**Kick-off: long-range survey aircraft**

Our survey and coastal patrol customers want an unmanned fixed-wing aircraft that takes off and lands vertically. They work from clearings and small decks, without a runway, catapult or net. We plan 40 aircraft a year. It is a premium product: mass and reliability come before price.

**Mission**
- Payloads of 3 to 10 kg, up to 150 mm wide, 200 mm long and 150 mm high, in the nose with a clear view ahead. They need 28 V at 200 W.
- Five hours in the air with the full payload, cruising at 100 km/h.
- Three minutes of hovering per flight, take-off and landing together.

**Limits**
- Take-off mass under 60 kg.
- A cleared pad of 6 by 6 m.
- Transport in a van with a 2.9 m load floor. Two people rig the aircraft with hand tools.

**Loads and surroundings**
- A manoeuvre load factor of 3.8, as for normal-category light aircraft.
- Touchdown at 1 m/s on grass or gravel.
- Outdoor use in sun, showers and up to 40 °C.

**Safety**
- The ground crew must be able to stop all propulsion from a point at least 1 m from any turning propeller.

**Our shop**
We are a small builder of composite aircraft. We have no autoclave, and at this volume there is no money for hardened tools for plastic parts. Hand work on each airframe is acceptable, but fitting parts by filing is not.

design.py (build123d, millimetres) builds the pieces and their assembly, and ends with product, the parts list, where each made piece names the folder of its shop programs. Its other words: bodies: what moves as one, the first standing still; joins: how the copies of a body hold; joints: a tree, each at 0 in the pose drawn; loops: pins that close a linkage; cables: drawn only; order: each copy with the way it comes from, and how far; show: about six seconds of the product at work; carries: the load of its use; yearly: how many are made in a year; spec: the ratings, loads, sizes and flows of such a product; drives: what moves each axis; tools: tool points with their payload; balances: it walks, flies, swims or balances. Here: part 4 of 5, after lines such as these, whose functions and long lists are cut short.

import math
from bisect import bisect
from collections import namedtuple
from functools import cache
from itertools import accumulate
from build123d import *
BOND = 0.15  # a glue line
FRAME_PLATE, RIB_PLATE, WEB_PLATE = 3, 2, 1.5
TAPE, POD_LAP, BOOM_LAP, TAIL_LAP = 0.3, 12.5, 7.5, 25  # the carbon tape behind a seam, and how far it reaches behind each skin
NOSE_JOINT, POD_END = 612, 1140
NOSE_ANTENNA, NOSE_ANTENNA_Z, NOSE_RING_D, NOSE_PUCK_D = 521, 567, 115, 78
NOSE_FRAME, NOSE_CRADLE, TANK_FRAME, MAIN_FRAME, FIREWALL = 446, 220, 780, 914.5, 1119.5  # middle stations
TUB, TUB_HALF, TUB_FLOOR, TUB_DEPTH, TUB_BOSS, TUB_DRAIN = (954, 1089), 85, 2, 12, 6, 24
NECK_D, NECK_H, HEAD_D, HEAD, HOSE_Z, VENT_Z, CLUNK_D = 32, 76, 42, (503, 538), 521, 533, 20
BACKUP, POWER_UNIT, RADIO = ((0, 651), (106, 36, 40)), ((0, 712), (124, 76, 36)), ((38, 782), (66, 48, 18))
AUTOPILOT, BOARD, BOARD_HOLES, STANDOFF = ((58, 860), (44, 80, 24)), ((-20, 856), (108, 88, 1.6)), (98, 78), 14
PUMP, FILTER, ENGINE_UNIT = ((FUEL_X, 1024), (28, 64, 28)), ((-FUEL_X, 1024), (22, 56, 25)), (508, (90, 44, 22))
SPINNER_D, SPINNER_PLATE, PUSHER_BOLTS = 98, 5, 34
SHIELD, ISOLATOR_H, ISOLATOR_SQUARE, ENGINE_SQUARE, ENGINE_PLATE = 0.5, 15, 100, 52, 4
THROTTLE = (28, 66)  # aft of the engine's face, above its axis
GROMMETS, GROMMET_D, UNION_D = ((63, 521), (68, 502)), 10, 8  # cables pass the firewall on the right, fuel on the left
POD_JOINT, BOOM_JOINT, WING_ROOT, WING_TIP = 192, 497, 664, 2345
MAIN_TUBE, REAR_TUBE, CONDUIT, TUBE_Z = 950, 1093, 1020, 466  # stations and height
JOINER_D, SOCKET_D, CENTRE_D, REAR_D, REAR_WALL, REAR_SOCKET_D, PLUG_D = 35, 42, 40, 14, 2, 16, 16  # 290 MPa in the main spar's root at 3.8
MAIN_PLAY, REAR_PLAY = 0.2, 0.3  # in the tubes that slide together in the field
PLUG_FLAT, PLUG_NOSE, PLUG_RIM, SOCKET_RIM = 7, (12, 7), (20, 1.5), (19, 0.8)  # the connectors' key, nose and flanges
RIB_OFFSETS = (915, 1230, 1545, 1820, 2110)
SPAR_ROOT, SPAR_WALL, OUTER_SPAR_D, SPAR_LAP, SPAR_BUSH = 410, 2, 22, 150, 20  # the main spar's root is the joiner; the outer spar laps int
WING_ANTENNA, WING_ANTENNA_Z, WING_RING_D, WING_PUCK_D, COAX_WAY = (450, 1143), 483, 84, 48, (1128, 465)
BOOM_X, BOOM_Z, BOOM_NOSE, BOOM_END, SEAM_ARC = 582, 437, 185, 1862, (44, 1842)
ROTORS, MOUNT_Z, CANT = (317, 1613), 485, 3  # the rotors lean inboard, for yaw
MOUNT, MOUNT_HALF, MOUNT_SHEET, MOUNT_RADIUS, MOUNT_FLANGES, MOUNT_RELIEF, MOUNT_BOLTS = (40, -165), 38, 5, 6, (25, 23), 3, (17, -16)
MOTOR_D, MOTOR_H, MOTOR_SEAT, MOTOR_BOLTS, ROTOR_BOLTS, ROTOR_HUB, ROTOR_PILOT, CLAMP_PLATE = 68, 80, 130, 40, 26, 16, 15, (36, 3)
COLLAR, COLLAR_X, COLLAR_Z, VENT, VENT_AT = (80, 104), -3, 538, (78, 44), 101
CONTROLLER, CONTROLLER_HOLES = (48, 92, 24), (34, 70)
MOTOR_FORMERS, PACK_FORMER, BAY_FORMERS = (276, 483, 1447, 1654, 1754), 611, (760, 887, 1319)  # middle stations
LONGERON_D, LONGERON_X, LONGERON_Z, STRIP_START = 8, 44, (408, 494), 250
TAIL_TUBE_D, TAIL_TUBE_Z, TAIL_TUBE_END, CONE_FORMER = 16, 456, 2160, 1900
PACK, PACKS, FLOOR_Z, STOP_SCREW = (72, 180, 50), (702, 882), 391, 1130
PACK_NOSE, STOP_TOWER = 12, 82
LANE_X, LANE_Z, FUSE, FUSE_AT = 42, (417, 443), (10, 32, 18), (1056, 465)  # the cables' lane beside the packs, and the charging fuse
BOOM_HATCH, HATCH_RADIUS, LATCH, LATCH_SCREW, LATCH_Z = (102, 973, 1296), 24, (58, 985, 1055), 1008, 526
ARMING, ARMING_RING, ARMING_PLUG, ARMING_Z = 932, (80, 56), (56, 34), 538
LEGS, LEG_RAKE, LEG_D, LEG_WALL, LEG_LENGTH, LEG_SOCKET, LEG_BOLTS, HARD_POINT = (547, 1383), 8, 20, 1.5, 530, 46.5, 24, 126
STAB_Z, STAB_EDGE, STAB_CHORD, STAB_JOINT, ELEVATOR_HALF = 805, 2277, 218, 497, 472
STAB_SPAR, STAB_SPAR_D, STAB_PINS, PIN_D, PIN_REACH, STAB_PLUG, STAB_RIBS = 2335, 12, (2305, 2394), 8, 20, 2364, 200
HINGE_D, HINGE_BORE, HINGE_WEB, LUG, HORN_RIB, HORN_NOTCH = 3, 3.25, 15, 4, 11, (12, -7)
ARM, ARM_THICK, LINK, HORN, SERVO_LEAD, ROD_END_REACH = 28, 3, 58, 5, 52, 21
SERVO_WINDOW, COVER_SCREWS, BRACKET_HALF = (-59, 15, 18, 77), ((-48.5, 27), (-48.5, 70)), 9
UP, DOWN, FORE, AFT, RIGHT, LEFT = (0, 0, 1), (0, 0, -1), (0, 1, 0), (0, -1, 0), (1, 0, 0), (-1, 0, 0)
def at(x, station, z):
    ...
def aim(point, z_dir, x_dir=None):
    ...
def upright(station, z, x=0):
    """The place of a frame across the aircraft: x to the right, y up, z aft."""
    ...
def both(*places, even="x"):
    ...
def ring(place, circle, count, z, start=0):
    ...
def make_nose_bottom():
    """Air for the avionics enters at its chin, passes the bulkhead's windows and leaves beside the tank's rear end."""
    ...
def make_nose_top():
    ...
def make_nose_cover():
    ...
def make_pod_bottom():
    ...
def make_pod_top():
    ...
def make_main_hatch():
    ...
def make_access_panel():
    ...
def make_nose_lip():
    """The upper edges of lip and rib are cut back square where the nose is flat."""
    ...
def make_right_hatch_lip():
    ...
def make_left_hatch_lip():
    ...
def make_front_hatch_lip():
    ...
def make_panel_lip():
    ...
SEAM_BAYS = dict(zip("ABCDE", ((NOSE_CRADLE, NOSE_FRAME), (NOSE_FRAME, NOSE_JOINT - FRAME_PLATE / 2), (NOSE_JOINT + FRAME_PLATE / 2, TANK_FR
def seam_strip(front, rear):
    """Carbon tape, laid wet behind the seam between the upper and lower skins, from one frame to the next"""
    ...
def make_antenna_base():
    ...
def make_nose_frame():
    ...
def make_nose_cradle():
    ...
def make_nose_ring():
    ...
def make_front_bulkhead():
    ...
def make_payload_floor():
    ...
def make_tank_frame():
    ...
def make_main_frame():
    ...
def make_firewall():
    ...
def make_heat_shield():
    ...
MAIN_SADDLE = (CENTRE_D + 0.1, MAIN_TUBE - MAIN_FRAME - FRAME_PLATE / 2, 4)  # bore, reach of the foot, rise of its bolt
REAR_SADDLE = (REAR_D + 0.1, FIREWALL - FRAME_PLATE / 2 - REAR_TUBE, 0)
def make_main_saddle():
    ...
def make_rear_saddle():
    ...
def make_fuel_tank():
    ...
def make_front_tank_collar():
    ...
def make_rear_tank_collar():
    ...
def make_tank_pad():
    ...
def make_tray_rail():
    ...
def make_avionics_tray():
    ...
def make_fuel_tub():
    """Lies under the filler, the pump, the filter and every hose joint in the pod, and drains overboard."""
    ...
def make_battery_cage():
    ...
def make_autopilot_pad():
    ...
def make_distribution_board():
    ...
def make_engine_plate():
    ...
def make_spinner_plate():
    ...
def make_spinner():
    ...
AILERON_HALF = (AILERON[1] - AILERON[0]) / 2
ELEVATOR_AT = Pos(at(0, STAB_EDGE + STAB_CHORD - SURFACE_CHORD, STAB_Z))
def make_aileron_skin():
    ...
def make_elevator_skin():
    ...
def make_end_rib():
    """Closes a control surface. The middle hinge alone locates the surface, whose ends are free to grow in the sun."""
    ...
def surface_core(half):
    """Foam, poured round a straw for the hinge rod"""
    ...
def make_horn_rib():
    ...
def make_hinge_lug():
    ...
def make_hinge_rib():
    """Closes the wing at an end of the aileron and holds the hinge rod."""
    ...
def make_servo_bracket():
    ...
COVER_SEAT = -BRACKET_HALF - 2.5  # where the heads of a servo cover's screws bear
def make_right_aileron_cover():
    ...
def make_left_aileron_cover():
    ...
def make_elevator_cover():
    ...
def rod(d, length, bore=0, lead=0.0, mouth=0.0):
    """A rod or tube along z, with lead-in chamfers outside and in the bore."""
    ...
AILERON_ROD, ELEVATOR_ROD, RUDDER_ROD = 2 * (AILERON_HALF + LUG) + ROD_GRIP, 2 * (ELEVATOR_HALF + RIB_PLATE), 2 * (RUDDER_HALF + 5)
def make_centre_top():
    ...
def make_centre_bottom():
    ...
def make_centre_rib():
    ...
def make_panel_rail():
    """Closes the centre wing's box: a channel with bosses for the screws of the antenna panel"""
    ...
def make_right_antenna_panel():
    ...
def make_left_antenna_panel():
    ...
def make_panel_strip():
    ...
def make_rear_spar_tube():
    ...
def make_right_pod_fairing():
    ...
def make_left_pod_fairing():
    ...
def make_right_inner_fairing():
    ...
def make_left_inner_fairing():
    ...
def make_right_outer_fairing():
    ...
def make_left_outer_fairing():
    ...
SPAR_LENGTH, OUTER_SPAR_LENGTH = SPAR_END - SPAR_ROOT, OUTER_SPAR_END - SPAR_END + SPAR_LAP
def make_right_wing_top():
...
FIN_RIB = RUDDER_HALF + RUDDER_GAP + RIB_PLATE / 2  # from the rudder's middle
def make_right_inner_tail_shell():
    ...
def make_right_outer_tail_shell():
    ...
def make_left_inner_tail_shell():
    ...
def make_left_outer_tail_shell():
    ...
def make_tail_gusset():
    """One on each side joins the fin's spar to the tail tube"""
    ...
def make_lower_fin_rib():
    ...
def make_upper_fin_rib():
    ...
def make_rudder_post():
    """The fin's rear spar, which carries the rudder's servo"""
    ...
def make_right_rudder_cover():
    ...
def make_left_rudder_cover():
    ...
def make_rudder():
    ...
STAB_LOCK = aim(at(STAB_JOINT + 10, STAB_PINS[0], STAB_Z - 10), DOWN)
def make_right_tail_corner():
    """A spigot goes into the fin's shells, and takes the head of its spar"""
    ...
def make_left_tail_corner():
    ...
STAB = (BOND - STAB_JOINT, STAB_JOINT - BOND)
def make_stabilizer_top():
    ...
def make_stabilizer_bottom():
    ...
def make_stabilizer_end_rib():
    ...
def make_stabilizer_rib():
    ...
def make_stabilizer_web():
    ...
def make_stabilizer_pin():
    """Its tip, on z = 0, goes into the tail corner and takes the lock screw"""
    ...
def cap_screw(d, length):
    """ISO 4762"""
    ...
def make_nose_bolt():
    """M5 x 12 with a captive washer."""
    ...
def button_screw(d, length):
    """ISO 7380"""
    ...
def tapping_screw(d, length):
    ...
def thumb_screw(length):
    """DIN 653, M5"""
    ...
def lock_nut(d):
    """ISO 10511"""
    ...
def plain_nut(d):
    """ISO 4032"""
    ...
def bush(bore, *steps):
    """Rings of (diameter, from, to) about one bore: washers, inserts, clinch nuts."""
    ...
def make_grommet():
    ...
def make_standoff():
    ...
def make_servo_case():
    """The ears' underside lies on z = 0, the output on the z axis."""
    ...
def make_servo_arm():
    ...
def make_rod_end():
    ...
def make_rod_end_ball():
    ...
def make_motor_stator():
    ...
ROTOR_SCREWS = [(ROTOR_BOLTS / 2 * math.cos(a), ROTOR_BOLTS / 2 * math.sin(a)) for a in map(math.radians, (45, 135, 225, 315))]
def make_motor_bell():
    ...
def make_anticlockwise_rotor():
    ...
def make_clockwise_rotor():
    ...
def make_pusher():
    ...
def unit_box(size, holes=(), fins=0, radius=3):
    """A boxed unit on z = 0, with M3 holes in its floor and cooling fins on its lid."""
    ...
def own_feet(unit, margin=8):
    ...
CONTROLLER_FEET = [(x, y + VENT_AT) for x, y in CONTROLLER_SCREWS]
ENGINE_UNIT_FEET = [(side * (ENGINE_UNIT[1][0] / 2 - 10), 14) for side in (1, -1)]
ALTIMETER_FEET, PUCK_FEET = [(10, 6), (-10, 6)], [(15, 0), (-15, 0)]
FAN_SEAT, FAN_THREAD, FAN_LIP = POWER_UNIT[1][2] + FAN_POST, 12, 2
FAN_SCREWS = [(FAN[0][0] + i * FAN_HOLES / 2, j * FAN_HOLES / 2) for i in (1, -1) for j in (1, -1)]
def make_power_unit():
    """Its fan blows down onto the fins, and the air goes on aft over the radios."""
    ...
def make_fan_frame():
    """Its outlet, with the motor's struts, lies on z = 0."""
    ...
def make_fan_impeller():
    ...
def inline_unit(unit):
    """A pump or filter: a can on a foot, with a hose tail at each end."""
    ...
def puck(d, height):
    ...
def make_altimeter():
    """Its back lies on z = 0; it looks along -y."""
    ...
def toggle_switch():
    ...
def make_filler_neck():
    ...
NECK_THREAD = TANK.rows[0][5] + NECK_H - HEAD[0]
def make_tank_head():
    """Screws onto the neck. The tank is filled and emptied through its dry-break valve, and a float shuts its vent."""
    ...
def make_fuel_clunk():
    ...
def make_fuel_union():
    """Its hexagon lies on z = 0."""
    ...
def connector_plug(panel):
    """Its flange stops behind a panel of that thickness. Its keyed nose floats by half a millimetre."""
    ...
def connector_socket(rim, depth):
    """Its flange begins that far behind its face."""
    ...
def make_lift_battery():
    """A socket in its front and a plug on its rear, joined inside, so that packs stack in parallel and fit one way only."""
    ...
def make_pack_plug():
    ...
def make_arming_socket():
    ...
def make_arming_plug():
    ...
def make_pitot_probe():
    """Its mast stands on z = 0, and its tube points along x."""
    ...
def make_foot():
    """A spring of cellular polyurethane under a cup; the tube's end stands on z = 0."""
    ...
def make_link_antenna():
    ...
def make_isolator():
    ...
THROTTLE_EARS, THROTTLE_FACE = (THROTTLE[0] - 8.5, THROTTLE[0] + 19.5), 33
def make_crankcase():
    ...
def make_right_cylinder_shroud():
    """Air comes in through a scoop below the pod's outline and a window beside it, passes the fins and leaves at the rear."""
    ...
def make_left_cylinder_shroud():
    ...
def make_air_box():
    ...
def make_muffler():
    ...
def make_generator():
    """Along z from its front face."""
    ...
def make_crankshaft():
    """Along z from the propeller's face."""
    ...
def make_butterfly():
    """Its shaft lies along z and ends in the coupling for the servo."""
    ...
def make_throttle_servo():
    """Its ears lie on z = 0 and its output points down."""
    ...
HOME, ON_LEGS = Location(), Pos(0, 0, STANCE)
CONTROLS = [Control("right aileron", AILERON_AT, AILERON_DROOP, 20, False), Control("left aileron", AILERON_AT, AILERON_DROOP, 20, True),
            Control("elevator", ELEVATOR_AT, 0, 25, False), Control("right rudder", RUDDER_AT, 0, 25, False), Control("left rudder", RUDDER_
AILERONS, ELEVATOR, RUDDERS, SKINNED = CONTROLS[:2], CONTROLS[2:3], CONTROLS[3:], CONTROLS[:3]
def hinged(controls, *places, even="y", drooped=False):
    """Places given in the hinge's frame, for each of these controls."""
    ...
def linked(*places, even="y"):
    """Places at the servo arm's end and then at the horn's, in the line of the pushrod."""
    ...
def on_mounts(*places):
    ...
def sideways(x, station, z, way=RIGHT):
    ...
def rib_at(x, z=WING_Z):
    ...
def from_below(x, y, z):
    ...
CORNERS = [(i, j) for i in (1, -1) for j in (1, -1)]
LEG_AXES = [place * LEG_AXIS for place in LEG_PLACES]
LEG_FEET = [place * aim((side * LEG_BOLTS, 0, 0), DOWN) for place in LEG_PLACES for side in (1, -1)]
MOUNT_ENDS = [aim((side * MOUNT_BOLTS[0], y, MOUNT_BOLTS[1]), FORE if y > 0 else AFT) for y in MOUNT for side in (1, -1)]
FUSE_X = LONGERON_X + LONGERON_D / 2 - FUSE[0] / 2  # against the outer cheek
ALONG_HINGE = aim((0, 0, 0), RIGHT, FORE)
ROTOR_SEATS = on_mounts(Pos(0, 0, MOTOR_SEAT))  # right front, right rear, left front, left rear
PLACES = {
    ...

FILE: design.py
    "Elevator cover": [ELEVATOR_AT], "Servo cover screw": hinged(CONTROLS, *(from_below(x, y, COVER_SEAT) for x, y in COVER_SCREWS)),
    "Rod end": linked(aim((HORN / 2 + 3, 0, 0), RIGHT, AFT), aim((HORN / 2 + 3, 0, 0), RIGHT, FORE)), "Rod end ball": linked(*[aim((HORN / 2 + 3, 0, 0), RIGHT)] * 2),
    "Pushrod": linked(aim((HORN / 2 + 3, -11.5, 0), FORE)), "Jam nut": linked(aim((HORN / 2 + 3, -ROD_END_REACH, 0), AFT, UP), aim((HORN / 2 + 3, ROD_END_REACH, 0), FORE, UP)),
    "Link screw": linked(*[aim((HORN / 2 + 6, 0, 0), RIGHT)] * 2), "Link nut": linked(aim((HORN / 2 - ARM_THICK, 0, 0), LEFT), aim((-HORN / 2, 0, 0), LEFT)),
    # booms
    "Boom bottom": both(BOOM_AT), "Boom hatch": both(BOOM_AT), "Boom hatch lip": both(BOOM_AT), "Tail tape": both(BOOM_AT),
    "Boom strip": both(*(upright((STRIP_START + STRIP_END) / 2, BOOM_Z, BOOM_X) * Rot(0, 0, turn) * Pos(STRIP_X, 0, 0) for turn in (0, 180)), even="y"),
    "Motor former": both(*(upright(station, 0, BOOM_X) for station in MOTOR_FORMERS), even="z"), "Bay former": both(*(upright(station, 0, BOOM_X) for station in BAY_FORMERS)),
    "Boom longeron": both(*(upright((MOTOR_FORMERS[0] + MOTOR_FORMERS[-1]) / 2, z, BOOM_X + side * LONGERON_X) for side in (1, -1) for z in LONGERON_Z)),
    "Boom cheek": both(*(rib_at(BOOM_X + side * (LONGERON_X + LONGERON_D / 2 + 0.05 + WEB_PLATE / 2), 0) for side in (1, -1)), even="z"),
    "Main sleeve": both(sideways((BOOM_JOINT + WING_ROOT) / 2, MAIN_TUBE, TUBE_Z)), "Rear sleeve": both(sideways((BOOM_JOINT + WING_ROOT) / 2, REAR_TUBE, TUBE_Z)),
    "Battery floor": both(Pos(BOOM_X, 0, PACK_Z - RIB_PLATE / 2)), "Pack former": both(upright(PACK_FORMER, 0, BOOM_X)),
    "Lift battery": both(*(Pos(at(BOOM_X, station, PACK_Z)) for station in PACKS)), "Pack plug": both(upright(PACK_ENDS[0], PLUG_Z, BOOM_X)),
    "Battery stop": both(Pos(at(BOOM_X, STOP_SCREW, PACK_Z))), "Charging fuse": both(Pos(at(BOOM_X + FUSE_X, *FUSE_AT))),
    "Stop screw": both(Pos(at(BOOM_X, STOP_SCREW, PACK_Z + STOP_TOWER))), "Thumb screw": both(Pos(at(BOOM_X, LATCH_SCREW, LATCH_Z))),
    "Arming bezel": both(Pos(at(BOOM_X, ARMING, 0))), "Arming socket": both(Pos(at(BOOM_X, ARMING, ARMING_Z - 21))), "Arming plug": both(Pos(at(BOOM_X, ARMING, ARMING_Z - 21))),
    "Motor collar": both(*(Pos(at(BOOM_X, station, 0)) for station in ROTORS), even="y"), "Vent grille": both(*(Pos(at(BOOM_X, station, 0)) for station in VENTS)),
    "Motor mount": on_mounts(HOME), "Lift motor stator": on_mounts(HOME), "Lift motor bell": on_mounts(HOME),
    "Motor controller": on_mounts(Pos(0, -VENT_AT, 0)), "Controller screw, thread lock": [mount * from_below(x, y, -MOUNT_SHEET) for mount in on_mounts(HOME) for x, y in CONTROLLER_SCREWS],
    "Motor screw, thread lock": on_mounts(*(from_below(x, y, -MOUNT_SHEET) for x, y in MOTOR_SCREWS)),
    "Clinch nut": on_mounts(*(end * from_below(0, 0, -MOUNT_SHEET) for end in MOUNT_ENDS)),
    **{name: on_mounts(*(end * Pos(0, 0, RIB_PLATE + washer) for end in MOUNT_ENDS)) for name, washer in (("Mount washer", 0), ("Mount screw, thread lock", 1))},
    "Clockwise rotor": [ROTOR_SEATS[0], ROTOR_SEATS[3]], "Anticlockwise rotor": [ROTOR_SEATS[1], ROTOR_SEATS[2]],
    "Clamp plate": [seat * Pos(0, 0, ROTOR_HUB) for seat in ROTOR_SEATS],
    "Rotor screw, thread lock": [seat * Pos(x, y, ROTOR_HUB + CLAMP_PLATE[1]) for seat in ROTOR_SEATS for x, y in ROTOR_SCREWS],
    "Hard point": both(*LEG_PLACES), "Leg fairing": both(*LEG_PLACES), "Leg tube": both(*(axis * Pos(0, 0, LEG_SOCKET - LEG_LENGTH / 2) for axis in LEG_AXES)),
    "Foot": both(*(axis * Pos(0, 0, LEG_SOCKET - LEG_LENGTH) for axis in LEG_AXES)), "Leg screw": both(*(foot * Pos(0, 0, -LEG_SEAT) for foot in LEG_FEET)),
    # tail cones and fins
    **{f"{side} {half} tail shell": [place] for side, place in zip(("Right", "Left"), both(FIN_AT, even="z")) for half in ("inner", "outer")},
    "Tail tube": both(upright(sum(TAIL_TUBE) / 2, TAIL_TUBE_Z, TAIL_TUBE_X)), "Cone former": both(upright(CONE_FORMER, 0, BOOM_X), even="z"),
    "Fin spar": both(SPAR_AT * Pos(0, 0, (SPAR_FOOT + SPAR_HEAD) / 2)), "Tail gusset": both(*(FIN_AT * Pos(0, 0, side * ((TAIL_TUBE_D + RIB_PLATE) / 2 + 0.05)) for side in (1, -1)), even="z"),
    "Lower fin rib": hinged(RUDDERS, Pos(FIN_RIB, 0, 0) * ALONG_HINGE), "Upper fin rib": hinged(RUDDERS, Pos(-FIN_RIB, 0, 0) * ALONG_HINGE),
    "Rudder post": hinged(RUDDERS, Pos(0, HINGE_WEB + WEB_PLATE / 2, 0) * Rot(90, 0, 0)),
    # stabilizer
    "Stabilizer spar": [sideways(0, STAB_SPAR, STAB_Z)], "Stabilizer web": [ELEVATOR_AT * Pos(0, HINGE_WEB + WEB_PLATE / 2, 0) * Rot(90, 0, 0)],
    "Stabilizer rib": both(rib_at(STAB_RIBS, STAB_Z), even="z"), "Stabilizer end rib": both(rib_at(ELEVATOR_HALF + RIB_PLATE / 2, STAB_Z), rib_at(STAB[1] - RIB_PLATE / 2, STAB_Z), even="z"),
    "Stabilizer pin": both(*(aim(at(STAB_JOINT + PIN_REACH, station, STAB_Z), RIGHT, UP) for station in STAB_PINS)), "Tail lock screw": both(STAB_LOCK),
}
PLACES = {name: [ON_LEGS * place for place in places] for name, places in PLACES.items()}
CENTRE_LENGTH, SLEEVE = 2 * WING_ROOT - 0.4, WING_ROOT - BOOM_JOINT - 0.4  # the centre tube runs through both booms, so the aircraft stands with its outer wings off
POD_LONGERON_LENGTH, BOOM_LONGERON_LENGTH = FIREWALL + FRAME_PLATE / 2 - NOSE_JOINT - 1, MOTOR_FORMERS[-1] - MOTOR_FORMERS[0] + RIB_PLATE
REAR_SOCKET_LENGTH = RIB_OFFSETS[0] + RIB_PLATE / 2 - LOCK_END + 12


def copies(name, piece):
    return [place * piece for place in PLACES[name]]


if __name__ == "__main__":
    assembly = Compound(children=[
        *copies("Nose bottom", make_nose_bottom()),  # Nose bottom
        *copies("Nose top", make_nose_top()),  # Nose top
        *copies("Nose cover", make_nose_cover()),  # Nose cover
        *copies("Nose lip", make_nose_lip()),  # Nose lip
        *copies("Antenna base", make_antenna_base()),  # Antenna base
        *copies("Pod bottom", make_pod_bottom()),  # Pod bottom
        *copies("Pod top", make_pod_top()),  # Pod top
        *copies("Main hatch", make_main_hatch()),  # Main hatch
        *copies("Access panel", make_access_panel()),  # Access panel
        *copies("Front hatch lip", make_front_hatch_lip()),  # Front hatch lip
        *copies("Panel lip", make_panel_lip()),  # Panel lip
        *copies("Seam strip A", seam_strip(*SEAM_BAYS["A"])),  # Seam strip A
        *copies("Seam strip B", seam_strip(*SEAM_BAYS["B"])),  # Seam strip B
        *copies("Seam strip C", seam_strip(*SEAM_BAYS["C"])),  # Seam strip C
        *copies("Seam strip D", seam_strip(*SEAM_BAYS["D"])),  # Seam strip D
        *copies("Seam strip E", seam_strip(*SEAM_BAYS["E"])),  # Seam strip E
        *copies("Fuel tank", make_fuel_tank()),  # Fuel tank
        *copies("Stabilizer top", make_stabilizer_top()),  # Stabilizer top
        *copies("Stabilizer bottom", make_stabilizer_bottom()),  # Stabilizer bottom
        *copies("Right hatch lip", make_right_hatch_lip()),  # Right hatch lip
        *copies("Left hatch lip", make_left_hatch_lip()),  # Left hatch lip
        *copies("Right antenna panel", make_right_antenna_panel()),  # Right antenna panel
        *copies("Left antenna panel", make_left_antenna_panel()),  # Left antenna panel
        *copies("Right wing top", make_right_wing_top()),  # Right wing top
        *copies("Left wing top", make_left_wing_top()),  # Left wing top
        *copies("Right wing bottom", make_right_wing_bottom()),  # Right wing bottom
        *copies("Left wing bottom", make_left_wing_bottom()),  # Left wing bottom
        *copies("Right fitting pad", make_right_fitting_pad()),  # Right fitting pad
        *copies("Left fitting pad", make_left_fitting_pad()),  # Left fitting pad
        *copies("Right lock block", make_right_lock_block()),  # Right lock block
        *copies("Left lock block", make_left_lock_block()),  # Left lock block
        *copies("Right tip rib", make_right_tip_rib()),  # Right tip rib
        *copies("Left tip rib", make_left_tip_rib()),  # Left tip rib
        *copies("Right tail corner", make_right_tail_corner()),  # Right tail corner
        *copies("Left tail corner", make_left_tail_corner()),  # Left tail corner
        *copies("Right boom top", make_right_boom_top()),  # Right boom top
        *copies("Left boom top", make_left_boom_top()),  # Left boom top
        *copies("Right aileron cover", make_right_aileron_cover()),  # Right aileron cover
        *copies("Left aileron cover", make_left_aileron_cover()),  # Left aileron cover
        *copies("Right rudder cover", make_right_rudder_cover()),  # Right rudder cover
        *copies("Left rudder cover", make_left_rudder_cover()),  # Left rudder cover
        *copies("Right pod fairing", make_right_pod_fairing()),  # Right pod fairing
        *copies("Left pod fairing", make_left_pod_fairing()),  # Left pod fairing
        *copies("Right inner fairing", make_right_inner_fairing()),  # Right inner fairing
        *copies("Left inner fairing", make_left_inner_fairing()),  # Left inner fairing
        *copies("Right outer fairing", make_right_outer_fairing()),  # Right outer fairing
        *copies("Left outer fairing", make_left_outer_fairing()),  # Left outer fairing
        *copies("Right tip cap", make_right_tip_cap()),  # Right tip cap
        *copies("Left tip cap", make_left_tip_cap()),  # Left tip cap
        *copies("Nose cradle", make_nose_cradle()),  # Nose cradle
        *copies("Nose frame", make_nose_frame()),  # Nose frame
        *copies("Nose ring", make_nose_ring()),  # Nose ring
        *copies("Payload floor", make_payload_floor()),  # Payload floor
        *copies("Front bulkhead", make_front_bulkhead()),  # Front bulkhead
        *copies("Tank frame", make_tank_frame()),  # Tank frame
        *copies("Main frame", make_main_frame()),  # Main frame
        *copies("Firewall", make_firewall()),  # Firewall
        *copies("Heat shield", make_heat_shield()),  # Heat shield
        *copies("Grommet", make_grommet()),  # Grommet
        *copies("Front tank collar", make_front_tank_collar()),  # Front tank collar
        *copies("Rear tank collar", make_rear_tank_collar()),  # Rear tank collar
        *copies("Tank pad", make_tank_pad()),  # Tank pad
        *copies("Pod longeron", rod(LONGERON_D, POD_LONGERON_LENGTH, LONGERON_D - 2)),  # Pod longeron
        *copies("Tray rail", make_tray_rail()),  # Tray rail
        *copies("Main saddle", make_main_saddle()),  # Main saddle
        *copies("Rear saddle", make_rear_saddle()),  # Rear saddle
        *copies("Saddle washer", bush(6.4, (18, 0, 1.6))),  # Saddle washer
        *copies("Saddle bolt, thread lock", cap_screw(6, 16)),  # Saddle bolt, thread lock
        *copies("Nose bolt", make_nose_bolt()),  # Nose bolt
        *copies("Flanged insert", bush(5, (7, -2, 0), (14, 0, 1.5), (7, 1.5, 6))),  # Flanged insert
        *copies("Nose dowel", bush(0, (12, -1.5, 0), (6, 0, 12))),  # Nose dowel
        *copies("Cover screw", button_screw(3, 8)),  # Cover screw
        *copies("Cover insert", bush(3, (4, -4, 0))),  # Cover insert
        *copies("Avionics tray", make_avionics_tray()),  # Avionics tray
        *copies("Fuel tub", make_fuel_tub()),  # Fuel tub
        *copies("Tub insert", bush(3, (4, -4, 0))),  # Tub insert
        *copies("Tub screw", button_screw(3, 8)),  # Tub screw
        *copies("Tray screw", button_screw(3, 8)),  # Tray screw
        *copies("Backup battery", unit_box(BACKUP[1])),  # Backup battery
        *copies("Battery cage", make_battery_cage()),  # Battery cage
        *copies("Cage screw", tapping_screw(2.9, 9.5)),  # Cage screw
        *copies("Power unit", make_power_unit()),  # Power unit
        *copies("Fan frame", make_fan_frame()),  # Fan frame
        *copies("Fan impeller", make_fan_impeller()),  # Fan impeller
        *copies("Fan screw", cap_screw(4, 25)),  # Fan screw
        *copies("Radio", unit_box(RADIO[1], own_feet(RADIO), 9)),  # Radio
        *copies("Autopilot pad", make_autopilot_pad()),  # Autopilot pad
        *copies("Autopilot", unit_box(AUTOPILOT[1], radius=5)),  # Autopilot
        *copies("Distribution board", make_distribution_board()),  # Distribution board
        *copies("Standoff", make_standoff()),  # Standoff
        *copies("Board screw", button_screw(3, 8)),  # Board screw
        *copies("Unit screw", button_screw(3, 8)),  # Unit screw
        *copies("Fuel pump", inline_unit(PUMP)),  # Fuel pump
        *copies("Fuel filter", inline_unit(FILTER)),  # Fuel filter
        *copies("Filler neck", make_filler_neck()),  # Filler neck
        *copies("Neck grommet", bush(NECK_D, (NECK_D + 14, -2, 0), (NECK_D + 8, 0, TUB_FLOOR), (NECK_D + 14, TUB_FLOOR, TUB_FLOOR + 2))),  # Neck grommet
        *copies("Tank head", make_tank_head()),  # Tank head
        *copies("Fuel clunk", make_fuel_clunk()),  # Fuel clunk
        *copies("Fuel union", make_fuel_union()),  # Fuel union
        *copies("Union nut", plain_nut(8)),  # Union nut
        *copies("Engine control unit", unit_box(ENGINE_UNIT[1], ENGINE_UNIT_FEET)),  # Engine control unit
        *copies("Laser altimeter", make_altimeter()),  # Laser altimeter
        *copies("Ignition switch", toggle_switch()),  # Ignition switch
        *copies("Master switch", toggle_switch()),  # Master switch
        *copies("Fuel mast", bush(3, (4.5, -7, -3), (6, -3, 30), (12, 0, 1.5))),  # Fuel mast
        *copies("Frame screw", button_screw(3, 10)),  # Frame screw
        *copies("Nose antenna", puck(NOSE_PUCK_D, 14)),  # Nose antenna
        *copies("Wing antenna", puck(WING_PUCK_D, 12)),  # Wing antenna
        *copies("Antenna screw", button_screw(3, 8)),  # Antenna screw
        *copies("Connector plug", connector_plug(RIB_PLATE)),  # Connector plug
        *copies("Connector socket", connector_socket(SOCKET_RIM, 0)),  # Connector socket
        *copies("Payload plug", connector_plug(FRAME_PLATE)),  # Payload plug
        *copies("Payload socket", connector_socket(PLUG_RIM, FRAME_PLATE - BOND)),  # Payload socket
        *copies("Isolator", make_isolator()),  # Isolator
        *copies("Isolator insert", bush(6, (8, -FRAME_PLATE, 0), (19, 0, 1.5), (9, 1.5, 7))),  # Isolator insert
        *copies("Engine nut", lock_nut(6)),  # Engine nut
        *copies("Engine plate", make_engine_plate()),  # Engine plate
        *copies("Engine screw, thread lock", cap_screw(6, 12)),  # Engine screw, thread lock
        *copies("Engine crankcase", make_crankcase()),  # Engine crankcase
        *copies("Engine air box", make_air_box()),  # Engine air box
        *copies("Engine muffler", make_muffler()),  # Engine muffler
        *copies("Right cylinder shroud", make_right_cylinder_shroud()),  # Right cylinder shroud
        *copies("Left cylinder shroud", make_left_cylinder_shroud()),  # Left cylinder shroud
        *copies("Starter-generator", make_generator()),  # Starter-generator
        *copies("Engine crankshaft", make_crankshaft()),  # Engine crankshaft
        *copies("Throttle butterfly", make_butterfly()),  # Throttle butterfly
        *copies("Throttle servo case", make_throttle_servo()),  # Throttle servo case
        *copies("Throttle servo output", bush(0, (4.8, 22.6, THROTTLE_FACE - 0.05))),  # Throttle servo output
        *copies("Throttle screw, thread lock", cap_screw(2, 6)),  # Throttle screw, thread lock
        *copies("Pusher propeller", make_pusher()),  # Pusher propeller
        *copies("Spinner plate", make_spinner_plate()),  # Spinner plate
        *copies("Pusher screw, thread lock", cap_screw(5, 50)),  # Pusher screw, thread lock
        *copies("Spinner", make_spinner()),  # Spinner
        *copies("Spinner screw, thread lock", cap_screw(5, 16)),  # Spinner screw, thread lock
        *copies("Centre spar tube", rod(CENTRE_D, CENTRE_LENGTH, JOINER_D + MAIN_PLAY, 1, 0.6)),  # Centre spar tube
        *copies("Rear spar tube", make_rear_spar_tube()),  # Rear spar tube
        *copies("Centre top", make_centre_top()),  # Centre top
        *copies("Centre bottom", make_centre_bottom()),  # Centre bottom
        *copies("Panel rail", make_panel_rail()),  # Panel rail
        *copies("Centre rib", make_centre_rib()),  # Centre rib
        *copies("Panel strip", make_panel_strip()),  # Panel strip
        *copies("Strip screw", tapping_screw(2.9, 13)),  # Strip screw
        *copies("Panel screw", tapping_screw(2.2, 6.5)),  # Panel screw
        *copies("Main spar", rod(JOINER_D, SPAR_LENGTH, JOINER_D - 2 * SPAR_WALL, 1.2)),  # Main spar
        *copies("Rear web", make_rear_web()),  # Rear web
        *copies("Outer spar", rod(OUTER_SPAR_D, OUTER_SPAR_LENGTH, OUTER_SPAR_D - 2 * SPAR_WALL)),  # Outer spar
        *copies("Spar bush", make_spar_bush()),  # Spar bush
        *copies("Rear socket", rod(REAR_SOCKET_D, REAR_SOCKET_LENGTH, REAR_D + REAR_PLAY, mouth=0.5)),  # Rear socket
        *copies("Root rib", make_root_rib()),  # Root rib
        *copies("Joiner rib", make_joiner_rib()),  # Joiner rib
        *copies("Rib A", make_rib_a()),  # Rib A
        *copies("Rib B", make_rib_b()),  # Rib B
        *copies("Rib C", make_rib_c()),  # Rib C
        *copies("Rib D", make_rib_d()),  # Rib D
        *copies("Wing lock screw", thumb_screw(30)),  # Wing lock screw
        *copies("Insert M5", bush(5, (6, -8, 0))),  # Insert M5
        *copies("Green light board", make_light_board()),  # Green light board
        *copies("Red light board", make_light_board()),  # Red light board
        *copies("Light screw", tapping_screw(2.2, 6.5)),  # Light screw
        *copies("Link antenna", make_link_antenna()),  # Link antenna
        *copies("Cap screw", tapping_screw(2.2, 9.5)),  # Cap screw
        *copies("Aileron skin", make_aileron_skin()),  # Aileron skin
        *copies("Elevator skin", make_elevator_skin()),  # Elevator skin
        *copies("Aileron core", surface_core(AILERON_HALF)),  # Aileron core
        *copies("Elevator core", surface_core(ELEVATOR_HALF)),  # Elevator core
        *copies("Rudder", make_rudder()),  # Rudder
        *copies("End rib", make_end_rib()),  # End rib
        *copies("Horn rib", make_horn_rib()),  # Horn rib
        *copies("Hinge lug", make_hinge_lug()),  # Hinge lug
        *copies("Hinge rib", make_hinge_rib()),  # Hinge rib
        *copies("Aileron rod", rod(HINGE_D, AILERON_ROD)),  # Aileron rod
        *copies("Elevator rod", rod(HINGE_D, ELEVATOR_ROD)),  # Elevator rod
        *copies("Rudder rod", rod(HINGE_D, RUDDER_ROD)),  # Rudder rod
        *copies("Servo bracket", make_servo_bracket()),  # Servo bracket
        *copies("Servo case", make_servo_case()),  # Servo case
        *copies("Servo arm", make_servo_arm()),  # Servo arm
        *copies("Servo screw", tapping_screw(2.9, 9.5)),  # Servo screw
        *copies("Elevator cover", make_elevator_cover()),  # Elevator cover
        *copies("Servo cover screw", tapping_screw(2.9, 9.5)),  # Servo cover screw
        *copies("Rod end", make_rod_end()),  # Rod end
        *copies("Rod end ball", make_rod_end_ball()),  # Rod end ball
        *copies("Pushrod", bush(0, (3, -35, 0))),  # Pushrod
        *copies("Jam nut", plain_nut(3)),  # Jam nut
        *copies("Link screw", cap_screw(3, 16)),  # Link screw
        *copies("Link nut", lock_nut(3)),  # Link nut
        *copies("Boom bottom", make_boom_bottom()),  # Boom bottom
        *copies("Boom strip", make_boom_strip()),  # Boom strip
        *copies("Tail tape", make_tail_tape()),  # Tail tape
        *copies("Right inner tail shell", make_right_inner_tail_shell()),  # Right inner tail shell
        *copies("Right outer tail shell", make_right_outer_tail_shell()),  # Right outer tail shell
        *copies("Left inner tail shell", make_left_inner_tail_shell()),  # Left inner tail shell
        *copies("Left outer tail shell", make_left_outer_tail_shell()),  # Left outer tail shell
        *copies("Cone former", make_cone_former()),  # Cone former
        *copies("Tail gusset", make_tail_gusset()),  # Tail gusset
        *copies("Lower fin rib", make_lower_fin_rib()),  # Lower fin rib
        *copies("Upper fin rib", make_upper_fin_rib()),  # Upper fin rib
        *copies("Rudder post", make_rudder_post()),  # Rudder post
        *copies("Tail tube", rod(TAIL_TUBE_D, TAIL_TUBE[1] - TAIL_TUBE[0], TAIL_TUBE_D - 2)),  # Tail tube
        *copies("Fin spar", rod(TAIL_TUBE_D, SPAR_HEAD - SPAR_FOOT, TAIL_TUBE_D - 2)),  # Fin spar
        *copies("Boom hatch", make_boom_hatch()),  # Boom hatch
        *copies("Boom hatch lip", make_boom_hatch_lip()),  # Boom hatch lip
        *copies("Motor former", make_motor_former()),  # Motor former
        *copies("Bay former", make_bay_former()),  # Bay former
        *copies("Boom longeron", rod(LONGERON_D, BOOM_LONGERON_LENGTH, LONGERON_D - 2)),  # Boom longeron
        *copies("Boom cheek", make_boom_cheek()),  # Boom cheek
        *copies("Main sleeve", rod(SOCKET_D, SLEEVE, CENTRE_D + MAIN_PLAY, mouth=0.5)),  # Main sleeve
        *copies("Rear sleeve", rod(REAR_SOCKET_D, SLEEVE, REAR_D + REAR_PLAY, mouth=0.5)),  # Rear sleeve
        *copies("Battery floor", make_battery_floor()),  # Battery floor
        *copies("Pack former", make_pack_former()),  # Pack former
        *copies("Lift battery", make_lift_battery()),  # Lift battery
        *copies("Pack plug", make_pack_plug()),  # Pack plug
        *copies("Battery stop", make_battery_stop()),  # Battery stop
        *copies("Stop screw", thumb_screw(90)),  # Stop screw
        *copies("Charging fuse", unit_box(FUSE)),  # Charging fuse
        *copies("Thumb screw", thumb_screw(12)),  # Thumb screw
        *copies("Arming bezel", make_arming_bezel()),  # Arming bezel
        *copies("Arming socket", make_arming_socket()),  # Arming socket
        *copies("Arming plug", make_arming_plug()),  # Arming plug
        *copies("Motor collar", make_motor_collar()),  # Motor collar
        *copies("Vent grille", make_vent_grille()),  # Vent grille
        *copies("Motor mount", make_motor_mount()),  # Motor mount
        *copies("Lift motor stator", make_motor_stator()),  # Lift motor stator
        *copies("Lift motor bell", make_motor_bell()),  # Lift motor bell
        *copies("Motor controller", unit_box(CONTROLLER, CONTROLLER_FEET, 8)),  # Motor controller
        *copies("Controller screw, thread lock", button_screw(3, 10)),  # Controller screw, thread lock
        *copies("Motor screw, thread lock", cap_screw(4, 12)),  # Motor screw, thread lock
        *copies("Clinch nut", bush(4, (5.4, -0.9, 0), (7.9, 0, 2))),  # Clinch nut
        *copies("Mount washer", bush(4.3, (12, 0, 1))),  # Mount washer
        *copies("Mount screw, thread lock", button_screw(4, 12)),  # Mount screw, thread lock
        *copies("Clockwise rotor", make_clockwise_rotor()),  # Clockwise rotor
        *copies("Anticlockwise rotor", make_anticlockwise_rotor()),  # Anticlockwise rotor
        *copies("Clamp plate", make_clamp_plate()),  # Clamp plate
        *copies("Rotor screw, thread lock", cap_screw(4, 30)),  # Rotor screw, thread lock
        *copies("Pitot probe", make_pitot_probe()),  # Pitot probe
        *copies("Hard point", make_hard_point()),  # Hard point
        *copies("Leg fairing", make_leg_fairing()),  # Leg fairing
        *copies("Leg tube", rod(LEG_D, LEG_LENGTH, LEG_D - 2 * LEG_WALL)),  # Leg tube
        *copies("Foot", make_foot()),  # Foot
        *copies("Leg screw", cap_screw(5, 16)),  # Leg screw
        *copies("Stabilizer spar", rod(STAB_SPAR_D, 2 * STAB[1], STAB_SPAR_D - 2)),  # Stabilizer spar

        *copies("Stabilizer web", make_stabilizer_web()),  # Stabilizer web
        *copies("Stabilizer rib", make_stabilizer_rib()),  # Stabilizer rib
        *copies("Stabilizer end rib", make_stabilizer_end_rib()),  # Stabilizer end rib
        *copies("Stabilizer pin", make_stabilizer_pin()),  # Stabilizer pin
        *copies("Tail lock screw", cap_screw(3, 12)),  # Tail lock screw
    ])


# ---------------------------------------------------------------- the product

GREY, DARK, BLACK = "#80827a paint", "#4c545a plastic", "black plastic"


def made(material, finish, *names):
    return {name: {"folder": name.lower().replace(" ", "_"), "material": material, "finish": finish} for name in names}


def pair(*names):
    return [f"{side} {name}" for name in names for side in ("Right", "Left")]


def standard(size, *names, finish="stainless steel"):
    return {name: {"bought": size, "finish": finish} for name in names}


def unit(what, material, finish, grams, *threads):
    return {"bought": what, "material": material, "finish": finish, "grams": grams, **({"threads": list(threads)} if threads else {})}


def thread(d, start, end, male=False):
    return {"male": male, "d": d, "pitch": {2: 0.4, 3: 0.5, 4: 0.7, 5: 0.8, 6: 1, 8: 1.25, 32: 2}[d], "from": list(start), "to": list(end)}


def tapped(d, places, start, end):
    return [thread(d, (x, y, start), (x, y, end)) for x, y in places]


def carbon_tube(d, bore, length, kind=""):
    return unit(f"{kind}carbon fibre tube {d:g} x {bore:g} x {length:.0f}", "carbon fibre", BLACK, round(1.55e-3 * math.pi / 4 * (d * d - bore * bore) * length))


def carbon_tape(width, length):
    return unit(f"woven carbon fibre tape {width:g} x {length:.0f}, wetted with epoxy", "carbon fibre", BLACK, round(1.5e-3 * width * TAPE * length, 1))


def poured(litres):
    return unit(f"two-part rigid polyurethane foam resin, 32 kg/m3, {litres:g} litres", "rigid polyurethane foam", "#e0d098 foam", round(32 * litres))


ENGINE = "two-cylinder two-stroke UAV engine 100 cm3, 4.4 kW, fuel injected, with ignition coils on the plugs, crank sensor, ram-air shrouds, muffler and 600 W brushless starter motor and generator"
LIFT_MOTOR = "brushless outrunner motor 5850, 135 KV, 44 V, 5 kW, with Hall encoder"
CONTROL_SERVO = "brushless servo 40 x 20, steel gears, magnetic encoder, CAN, IP54, 28 V, 3.2 N m"
THROTTLE_SERVO = "micro servo 13 g, metal gears, potentiometer, 7.4 V, 0.3 N m"
COOLING_FAN = "axial fan 60 x 60 x 15, 12 V 1.6 W, 28 m3/h"
ROD_END, ARMING_SET = "female rod end M3, bore 3", "anti-spark arming plug with socket, 8 mm contacts, 180 A, 300 A for a minute"
CONNECTOR, TELESCOPING = "keyed floating blind-mate connector 16 mm, 12 contacts 7.5 A and 2 coaxial", "ground and chamfered telescoping "

PIECES = {
    **made("fabric", GREY, "Nose bottom", "Nose top", "Nose cover", "Pod bottom", "Pod top", "Main hatch", "Centre top", "Centre bottom",
           *pair("wing top", "wing bottom", "boom top", "inner tail shell", "outer tail shell"), "Boom bottom", "Stabilizer top", "Stabilizer bottom", "Aileron skin", "Elevator skin"),
    **made("carbon fibre", BLACK, "Nose cradle", "Nose frame", "Nose ring", "Payload floor", "Front bulkhead", "Tank frame", "Main frame", "Firewall", "Avionics tray",
           "Centre rib", "Root rib", "Joiner rib", "Rib A", "Rib B", "Rib C", "Rib D", "Rear web", "Motor former", "Pack former", "Bay former", "Boom cheek", "Battery floor",
           "Cone former", "Tail gusset", "Lower fin rib", "Upper fin rib", "Rudder post", "Stabilizer web", "Stabilizer rib", "Stabilizer end rib"),
    **made("PA12", GREY, "Access panel", "Antenna base", "Boom hatch", "Motor collar", "Leg fairing", "Rudder", "Elevator cover",
           *pair("antenna panel", "pod fairing", "inner fairing", "outer fairing", "tail corner", "aileron cover", "rudder cover")),
    **made("PA12", DARK, "Nose lip", "Front hatch lip", "Panel lip", "Battery cage", "Panel rail", "End rib", "Horn rib", "Hinge lug", "Hinge rib", "Servo bracket", "Boom hatch lip",
           "Battery stop", "Arming bezel", "Hard point", "Fuel tub", *pair("hatch lip", "lock block", "tip rib", "fitting pad")),
    **made("PA12", BLACK, "Vent grille"), **made("PA12", "#b4b2b0 paint", "Spinner"), **made("resin", "clear", *pair("tip cap")),
    **made("foam", "black foam", "Front tank collar", "Rear tank collar", "Tank pad", "Autopilot pad"), **made("HDPE", "white plastic", "Fuel tank"),
    **made("aluminium 6061-T6", "aluminium", "Main saddle", "Rear saddle", "Spar bush", "Tray rail", "Engine plate", "Spinner plate", "Stabilizer pin"),
    **made("aluminium 6061-T6", "black anodised", "Clamp plate"), **made("aluminium 7075-T6", "aluminium", "Rear spar tube"),
    **made("aluminium 5052-H32", "aluminium", "Motor mount"), **made("carbon fibre", "#4c545a paint", "Panel strip"),
    **made("titanium grade 2", "titanium", "Heat shield"),
    **made("FR4", "green", "Distribution board"), **made("FR4", "white", "Green light board", "Red light board"),
    "Pod longeron": carbon_tube(LONGERON_D, LONGERON_D - 2, POD_LONGERON_LENGTH), "Boom longeron": carbon_tube(LONGERON_D, LONGERON_D - 2, BOOM_LONGERON_LENGTH),
    "Centre spar tube": carbon_tube(CENTRE_D, JOINER_D + MAIN_PLAY, CENTRE_LENGTH, TELESCOPING), "Main spar": carbon_tube(JOINER_D, JOINER_D - 2 * SPAR_WALL, SPAR_LENGTH, TELESCOPING),
    "Outer spar": carbon_tube(OUTER_SPAR_D, OUTER_SPAR_D - 2 * SPAR_WALL, OUTER_SPAR_LENGTH), "Leg tube": carbon_tube(LEG_D, LEG_D - 2 * LEG_WALL, LEG_LENGTH),
    "Tail tube": carbon_tube(TAIL_TUBE_D, TAIL_TUBE_D - 2, TAIL_TUBE[1] - TAIL_TUBE[0]), "Fin spar": carbon_tube(TAIL_TUBE_D, TAIL_TUBE_D - 2, SPAR_HEAD - SPAR_FOOT),
    "Main sleeve": carbon_tube(SOCKET_D, CENTRE_D + MAIN_PLAY, SLEEVE, TELESCOPING), "Rear sleeve": carbon_tube(REAR_SOCKET_D, REAR_D + REAR_PLAY, SLEEVE, TELESCOPING),
    "Rear socket": carbon_tube(REAR_SOCKET_D, REAR_D + REAR_PLAY, REAR_SOCKET_LENGTH, TELESCOPING), "Stabilizer spar": carbon_tube(STAB_SPAR_D, STAB_SPAR_D - 2, 2 * STAB[1]),
    **{f"{name} rod": unit(f"carbon fibre rod {HINGE_D} x {length:.0f}", "carbon fibre", BLACK, round(0.011 * length, 1))
       for name, length in (("Aileron", AILERON_ROD), ("Elevator", ELEVATOR_ROD), ("Rudder", RUDDER_ROD))},
    **{f"Seam strip {letter}": carbon_tape(2 * POD_LAP, rear - front - FRAME_PLATE) for letter, (front, rear) in SEAM_BAYS.items()},
    "Boom strip": carbon_tape(2 * BOOM_LAP, STRIP_END - STRIP_START), "Tail tape": carbon_tape(2 * TAIL_LAP, 420),
    "Aileron core": poured(0.28), "Elevator core": poured(0.34),
    # Machine screws and thumb screws that have neither thread lock nor a lock nut carry a nylon patch, which is not drawn
    **standard("ISO7380 M3x8", "Cover screw", "Tray screw", "Board screw", "Unit screw", "Tub screw", "Antenna screw"), **standard("ISO7380 M3x10", "Frame screw", "Controller screw, thread lock"),
    **standard("ISO7380 M4x12", "Mount screw, thread lock"), **standard("ISO4762 M2x6", "Throttle screw, thread lock"), **standard("ISO4762 M3x12", "Tail lock screw"), **standard("ISO4762 M3x16", "Link screw"),
    **standard("ISO4762 M4x12", "Motor screw, thread lock"), **standard("ISO4762 M4x25", "Fan screw"), **standard("ISO4762 M4x30", "Rotor screw, thread lock", finish="blackened steel"),
    **standard("ISO4762 M5x16", "Leg screw", "Spinner screw, thread lock"), **standard("ISO4762 M5x50", "Pusher screw, thread lock"),
    **standard("ISO4762 M6x12", "Engine screw, thread lock"), **standard("ISO4762 M6x16", "Saddle bolt, thread lock"),
    **standard("TAPPING 2.2x6.5", "Light screw", "Panel screw"), **standard("TAPPING 2.2x9.5", "Cap screw"),
    **standard("TAPPING 2.9x9.5", "Servo screw", "Servo cover screw", "Cage screw"), **standard("TAPPING 2.9x13", "Strip screw"),
    **standard("ISO10511 M3", "Link nut"), **standard("ISO4032 M3", "Jam nut"), **standard("ISO10511 M6", "Engine nut"), **standard("ISO4032 M8", "Union nut"),
    **standard("INSERT M3x4", "Cover insert", "Tub insert", finish="brass"), **standard("INSERT M5x8", "Insert M5", finish="brass"), **standard("CLINCH M4", "Clinch nut"), **standard("ROD M3x35", "Pushrod"),
    "Saddle washer": unit("large washer ISO7093 M6, 18 x 1.6", "stainless steel", "stainless steel", 2.8), "Mount washer": unit("large washer ISO7093 M4, 12 x 1", "stainless steel", "stainless steel", 0.8),
    "Nose bolt": unit("socket head screw M5 x 12 with captive washer 15 x 1", "stainless steel", "stainless steel", 4.5, thread(5, (0, 0, 0), (0, 0, -11), True)),
    "Isolator insert": unit("bonded flanged insert M6", "stainless steel", "stainless steel", 5, thread(6, (0, 0, 7), (0, 0, -FRAME_PLATE))),
    "Nose dowel": unit("headed locating pin 6 x 12, head 12 x 1.5", "stainless steel", "stainless steel", 4),
    "Flanged insert": unit("bonded flanged insert M5", "stainless steel", "stainless steel", 2.5, thread(5, (0, 0, 6), (0, 0, -2))),
    "Standoff": unit("hexagon standoff M3 x 14", "aluminium", "aluminium", 0.7, thread(3, (0, 0, 0), (0, 0, STANDOFF))),
    "Thumb screw": unit("knurled thumb screw M5 x 12, low, head 20 x 4", "stainless steel", "stainless steel", 11, thread(5, (0, 0, 0), (0, 0, -12), True)),
    "Stop screw": unit("knurled thumb screw M5 x 90, low, head 20 x 4", "stainless steel", "stainless steel", 23, thread(5, (0, 0, -65), (0, 0, -90), True)),
    "Wing lock screw": unit("knurled thumb screw M5 x 30, low, head 20 x 4", "stainless steel", "stainless steel", 14, thread(5, (0, 0, 0), (0, 0, -30), True)),
    "Isolator": unit("rubber buffer mount 20 x 15 M6, studs 10 and 18 mm", "rubber CR", "black rubber", 18, *(thread(6, (0, 0, z), (0, 0, z + reach), True) for z, reach in ((0, -10), (ISOLATOR_H, 18)))),
    "Foot": unit("cellular polyurethane buffer foot 50 x 70 for tube 20, 15 N/mm, 45 mm stroke", "polyurethane foam", "#c8b478 foam", 60),
    "Grommet": unit("flanged firewall grommet for a 10 mm hole, 10 x 5, 3.5 mm panel", "rubber FKM", "black rubber", 1.5), "Neck grommet": unit("tank neck grommet 40 x 32 for a 2 mm panel", "rubber FKM", "black rubber", 8),
    "Rod end": unit(ROD_END, "stainless steel", "stainless steel", 4.5, thread(3, (ROD_END_REACH, 0, 0), (ROD_END_REACH - 10.5, 0, 0))), "Rod end ball": unit(ROD_END, "stainless steel", "chrome", 1.5),
    "Servo case": unit(CONTROL_SERVO, "aluminium", "black anodised", 66), "Servo arm": unit(CONTROL_SERVO, "aluminium", "aluminium", 5),
    "Throttle servo case": unit(THROTTLE_SERVO, "PA6-GF30", BLACK, 12), "Throttle servo output": unit(THROTTLE_SERVO, "brass", "brass", 1),
    "Lift motor stator": unit(LIFT_MOTOR, "copper on silicon steel", "copper", 570, *tapped(4, MOTOR_SCREWS, 0, 7.8)),
    "Lift motor bell": unit(LIFT_MOTOR, "aluminium and steel", "#6c6e6c anodised", 330, *tapped(4, ROTOR_SCREWS, MOTOR_SEAT, MOTOR_SEAT - 14)),
    "Motor controller": unit("potted brushless motor controller 14S, 120 A, CAN, with brake and propeller parking", "aluminium", "black anodised", 150, *tapped(3, CONTROLLER_FEET, 0, 8)),
    "Clockwise rotor": unit("carbon propeller 29.5 x 10, clockwise", "carbon fibre", "#1c252c plastic", 115),
    "Anticlockwise rotor": unit("carbon propeller 29.5 x 10, anticlockwise", "carbon fibre", "#1c252c plastic", 115),
    "Pusher propeller": unit("carbon pusher propeller 27 x 12", "carbon fibre", "#231f20 plastic", 190),
    "Engine crankcase": unit(ENGINE, "aluminium", "#7a868e anodised", 2250, *(thread(6, (i * ENGINE_SQUARE / 2, 0, j * ENGINE_SQUARE / 2), (i * ENGINE_SQUARE / 2, -12, j * ENGINE_SQUARE / 2)) for i, j in CORNERS),
                             *(thread(2, at(THROTTLE_FACE, station, THROTTLE[1]), at(THROTTLE_FACE - 6, station, THROTTLE[1])) for station in THROTTLE_EARS)),
    "Engine crankshaft": unit(ENGINE, "steel", "steel", 650, *tapped(5, [tuple(place.position)[:2] for place in ring(HOME, PUSHER_BOLTS, 6, 0)], 0, -16)),
    "Engine air box": unit(ENGINE, "aluminium", "#c0c4c8 paint", 220), "Engine muffler": unit(ENGINE, "stainless steel", "stainless steel", 480),
    "Starter-generator": unit(ENGINE, "aluminium", "#b4b2b0 paint", 780), "Throttle butterfly": unit(ENGINE, "brass", "brass", 14),
    **{name: unit(ENGINE, "glass fibre", "#dcd8d6 paint", 65) for name in pair("cylinder shroud")},
    "Engine control unit": unit("potted engine control unit 12 V 30 W, CAN", "aluminium", "black anodised", 190, *tapped(3, ENGINE_UNIT_FEET, 0, 8)),
    "Fuel pump": unit("fuel pump 12 V 12 W with 3 bar regulator", "aluminium", "aluminium", 110), "Fuel filter": unit("fuel filter 10 micron with flow sensor", "aluminium", "#b03028 anodised", 40),
    "Filler neck": unit("spin-weld filler neck M32 x 2", "HDPE", BLACK, 28, thread(NECK_D, (0, 0, NECK_H), (0, 0, NECK_H - NECK_THREAD), True)),
    "Tank head": unit("fuel tank head M32 x 2 with dry-break filling valve, feed tail and float and roll-over vent valve", "acetal", BLACK, 45, thread(NECK_D, (0, 0, 0), (0, 0, NECK_THREAD))),
    "Fuel clunk": unit("felt fuel clunk 20 mm", "felt on brass", "#d8d0c0 felt", 16), "Fuel mast": unit("fuel vent mast 6 x 30 with flame screen", "aluminium", "aluminium", 3),
    "Fuel union": unit("fuel bulkhead union M8 for 5 mm hose", "stainless steel", "stainless steel", 11, thread(UNION_D, (0, 0, 0), (0, 0, -16), True)),
    "Lift battery": unit("stacking lithium polymer battery 12S, 44.4 V, 5.5 Ah, 25 C, with its own balancer, protection and thermistor, and keyed contacts in both ends", "lithium polymer", "#2a4a8c plastic", 1500),
    "Backup battery": unit("lithium polymer backup battery 6S, 22.2 V, 2.2 Ah, with protection and thermistor", "lithium polymer", "#2a4a8c plastic", 340),
    "Power unit": unit("generator power unit 600 W, CAN: starter drive, 28 V output, 12 V auxiliary outlet and two 50 V chargers", "aluminium", "black anodised", 560, *tapped(3, own_feet(POWER_UNIT), 0, 8),
                       *tapped(4, FAN_SCREWS, FAN_SEAT, FAN_SEAT - FAN_THREAD)),
    "Fan frame": unit(COOLING_FAN, "PBT-GF30", BLACK, 24.4), "Fan impeller": unit(COOLING_FAN, "PBT-GF30", DARK, 16.8),
    "Radio": unit("data link radio 28 V 12 W", "aluminium", "aluminium", 110, *tapped(3, own_feet(RADIO), 0, 8)),
    "Autopilot": unit("autopilot module with gyros, accelerometers, barometer, magnetometer and satellite receivers, three CAN buses, two supply inputs, 12 V 5 W", "aluminium", "#d06018 anodised", 110),
    "Laser altimeter": unit("laser altimeter 100 m, 12 V 1 W", "aluminium", "black anodised", 22, *tapped(3, ALTIMETER_FEET, 0, 8)),
    "Pitot probe": unit("underwing pitot-static probe 8 mm with air data sensor, CAN", "aluminium", "aluminium", 24),
    "Nose antenna": unit("satellite navigation antenna 78 mm", "ASA", GREY, 85, *tapped(3, PUCK_FEET, 0, 7)),
    "Wing antenna": unit("satellite navigation antenna 48 mm", "ASA", GREY, 35, *tapped(3, PUCK_FEET, 0, 7)),
    "Link antenna": unit("strip antenna 2.4 GHz", "FR4", "#98987c plastic", 1),
    **{name: unit("sealed locking two-pole toggle switch 28 V 5 A, bush 12", "brass", "chrome", 12) for name in ("Ignition switch", "Master switch")},
    "Pack plug": unit("keyed blind-mate battery plug with 8 mm contacts, 180 A, 300 A for a minute", "PA6", "#e0b020 plastic", 22), "Charging fuse": unit("sealed fuse holder with blade fuse 58 V 5 A", "PA6", BLACK, 8),
    "Arming socket": unit(ARMING_SET, "PA6", "#e0b020 plastic", 22), "Arming plug": unit(ARMING_SET, "PA6", GREY, 34),
    "Connector plug": unit(CONNECTOR + ", plug", "PBT", BLACK, 9), "Connector socket": unit(CONNECTOR + ", socket", "PBT", BLACK, 9),
    "Payload plug": unit(CONNECTOR + ", plug for a 3 mm panel", "PBT", BLACK, 9), "Payload socket": unit(CONNECTOR + ", socket for a 3 mm panel", "PBT", BLACK, 9),
}
PIECES["Main saddle"]["threads"], PIECES["Rear saddle"]["threads"] = ([thread(6, (reach, rise, 0), (bore / 2, rise, 0))] for bore, reach, rise in (MAIN_SADDLE, REAR_SADDLE))


def of(name, part=0, parts=1):
    """A piece's copies, or one equal share of them: a side, a rotor's or a control's."""
    count = len(PLACES[name]) // parts
    return [f"{name}-{k + 1}" for k in range(part * count, (part + 1) * count)]


def place_of(copy):
    name, _, number = copy.rpartition("-")
    return PLACES[name][int(number) - 1]


def axis_of(copy, axis=UP):
    """The direction of one of a copy's own axes."""
    place = place_of(copy)
    return [round(v, 5) for v in (place * Pos(*axis)).position - place.position]


def joined(how, these, those):
    return [[a, b, how] for a in these for b in those]


def each(how, these, those):
    return [[a, b, how] for a, b in zip(these, those, strict=True)]


def put(names, way=None, travel=60):
    return [{"put": list(names), **({"from": list(way), "travel": travel} if way else {})}]


def one_by_one(names, way, travel):
    return [step for name in names for step in put([name], way, travel)]


def axially(names, travel=40, axis=UP):
    """Each copy goes in along its own axis, as a screw does."""
    return [step for name in names for step in put([name], axis_of(name, axis), travel)]


def pour(names):
    return [{"put": [name], "in_place": "poured"} for name in names]


def group(name, *steps):
    return [{"group": name, "steps": [step for run in steps for step in run]}]


BODIES, JOINTS, LOOPS, DRIVES, JOINS = {"airframe": ["Pod bottom-1"]}, [], [], [], []


def hinge(name, on, members, copy, axis, limits=None):
    BODIES[name] = members
    JOINTS.append({"name": name, "type": "hinge", "on": on, "moves": name, "at": list(place_of(copy).position), "axis": axis, **({"range": limits} if limits else {})})


# Rotors, pusher and throttle
ROTOR_NAMES = ("right front rotor", "right rear rotor", "left front rotor", "left rear rotor")
BLADES = ("Clockwise rotor-1", "Anticlockwise rotor-1", "Anticlockwise rotor-2", "Clockwise rotor-2")
for k, (name, blades) in enumerate(zip(ROTOR_NAMES, BLADES)):
    bell = of("Lift motor bell")[k]
    hinge(name, "airframe", [bell, blades, *of("Clamp plate", k, 4), *of("Rotor screw, thread lock", k, 4)], bell, axis_of(bell, DOWN if blades.startswith("Clockwise") else UP))
    DRIVES.append({"joint": name, "by": [of("Lift motor stator")[k], bell], "rated": 5, "peak": 8, "speed": 30600})
hinge("pusher", "airframe", [copy for name in ("Engine crankshaft", "Pusher propeller", "Spinner plate", "Pusher screw, thread lock", "Spinner", "Spinner screw, thread lock") for copy in of(name)],
      "Engine crankshaft-1", list(FORE))
hinge("throttle", "airframe", ["Throttle butterfly-1", "Throttle servo output-1"], "Throttle butterfly-1", list(RIGHT), [0, 80])
DRIVES += [{"joint": "pusher", "by": ["Engine crankcase-1", "Engine crankshaft-1"], "rated": 6, "peak": 7, "speed": 42000},
           {"joint": "throttle", "by": ["Throttle servo case-1", "Throttle servo output-1"], "rated": 0.1, "peak": 0.3, "speed": 400}]

# The power unit's fan runs whenever the master switch is on
hinge("cooling fan", "airframe", ["Fan impeller-1"], "Fan impeller-1", list(UP))


def surface_of(k):
    """The skins of a control surface, or the rudder itself."""
    return of("Aileron skin", k, 2) if k < 2 else of("Elevator skin") if k == 2 else [of("Rudder")[k - 3]]


def ribs_of(k):
    return [*of("End rib", k, 3), *of("Horn rib", k, 3)] if k < 3 else []


def cores_of(k):
    return of("Aileron core", k, 2) if k < 2 else of("Elevator core") if k == 2 else []


# Each servo swings its surface through a parallelogram of arm, pushrod and horn
HINGE_RODS = (*of("Aileron rod"), *of("Elevator rod"), *of("Rudder rod"))
SERVO_COVERS = ("Right aileron cover-1", "Left aileron cover-1", "Elevator cover-1", "Right rudder cover-1", "Left rudder cover-1")
for k, control in enumerate(CONTROLS):
    at_arm, at_horn = zip(*(of(name, k, 5) for name in ("Rod end ball", "Link screw", "Link nut")))
    arm, axis, limits = of("Servo arm")[k], axis_of(HINGE_RODS[k]), [-control.throw, control.throw]
    hinge(f"{control.name} servo", "airframe", [arm, *at_arm], arm, axis, limits)
    hinge(f"{control.name} pushrod", f"{control.name} servo", [*of("Pushrod", k, 5), *of("Jam nut", k, 5), *of("Rod end", k, 5)], at_arm[0], axis, limits)
    hinge(control.name, "airframe", [*surface_of(k), *ribs_of(k), *cores_of(k), *at_horn], HINGE_RODS[k], axis, limits)
    LOOPS.append({"between": [f"{control.name} pushrod", control.name], "at": list(place_of(at_horn[0]).position), "axis": axis})
    DRIVES.append({"joint": f"{control.name} servo", "by": [of("Servo case")[k], arm], "rated": 2, "peak": 3.2, "speed": 460})
    if k < 3:
        JOINS += joined("glue", surface_of(k), ribs_of(k) + cores_of(k)) + each("glue", surface_of(k)[:1], surface_of(k)[1:])


def servo_steps(k):
    """The servo is screwed to its bracket on the bench; later it is changed through its cover, with an offset driver."""
    name = CONTROLS[k].name
    return (group(f"{name} servo", put(of("Servo bracket", k, 5)), put([*of("Servo case", k, 5), *of("Servo arm", k, 5)], axis_of(HINGE_RODS[k]), 50), axially(of("Servo screw", k, 5), 15))
            + put([f"@{name} servo"], axis_of(SERVO_COVERS[k], DOWN), 50))


def surface_steps(k):
    """The surface goes on from behind; then its hinge rod, the servo's cover and the pushrod."""
    name, along, steps = CONTROLS[k].name, axis_of(HINGE_RODS[k]), []
    if k < 3:
        top, bottom = surface_of(k)
        steps = group(name, put([bottom]), put(ribs_of(k), axis_of(top), 50), put([top], axis_of(top), 30), pour(cores_of(k)))
    steps += put([f"@{name}"] if k < 3 else surface_of(k), axis_of(SERVO_COVERS[k], AFT), 100)
    steps += axially([HINGE_RODS[k]], 1000 if k < 3 else 260, UP if k < 3 else DOWN)
    steps += axially([SERVO_COVERS[k]], 40, DOWN) + axially(of("Servo cover screw", k, 5), 20)
    ends = [put([eye, ball], axis_of(eye, LEFT), 20) for eye, ball in zip(of("Rod end", k, 5), of("Rod end ball", k, 5))]
    steps += group(f"{name} pushrod", put(of("Pushrod", k, 5)), axially(of("Jam nut", k, 5), 20, DOWN), *ends) + put([f"@{name} pushrod"], axis_of(SERVO_COVERS[k], DOWN), 30)
    return steps + put(of("Link screw", k, 5), along, 20) + axially(of("Link nut", k, 5), 10)


#   "glue" is toughened epoxy, and an elastic adhesive where carbon meets nylon
#   each shell is closed in its moulds in one bonding, with a fillet along every frame and a bead in the nose of wings and tail, which are not drawn

# Nose and pod
NOSE_SKINS, POD_SKINS = ["Nose bottom-1", "Nose top-1"], ["Pod bottom-1", "Pod top-1"]
NOSE_STRIPS, POD_STRIPS = ([copy for letter in letters for copy in of(f"Seam strip {letter}")] for letters in ("AB", "CDE"))
LIPS = [*["Nose lip-1"] * 6, *["Right hatch lip-1"] * 3, *["Left hatch lip-1"] * 3, *["Panel lip-1"] * 4]
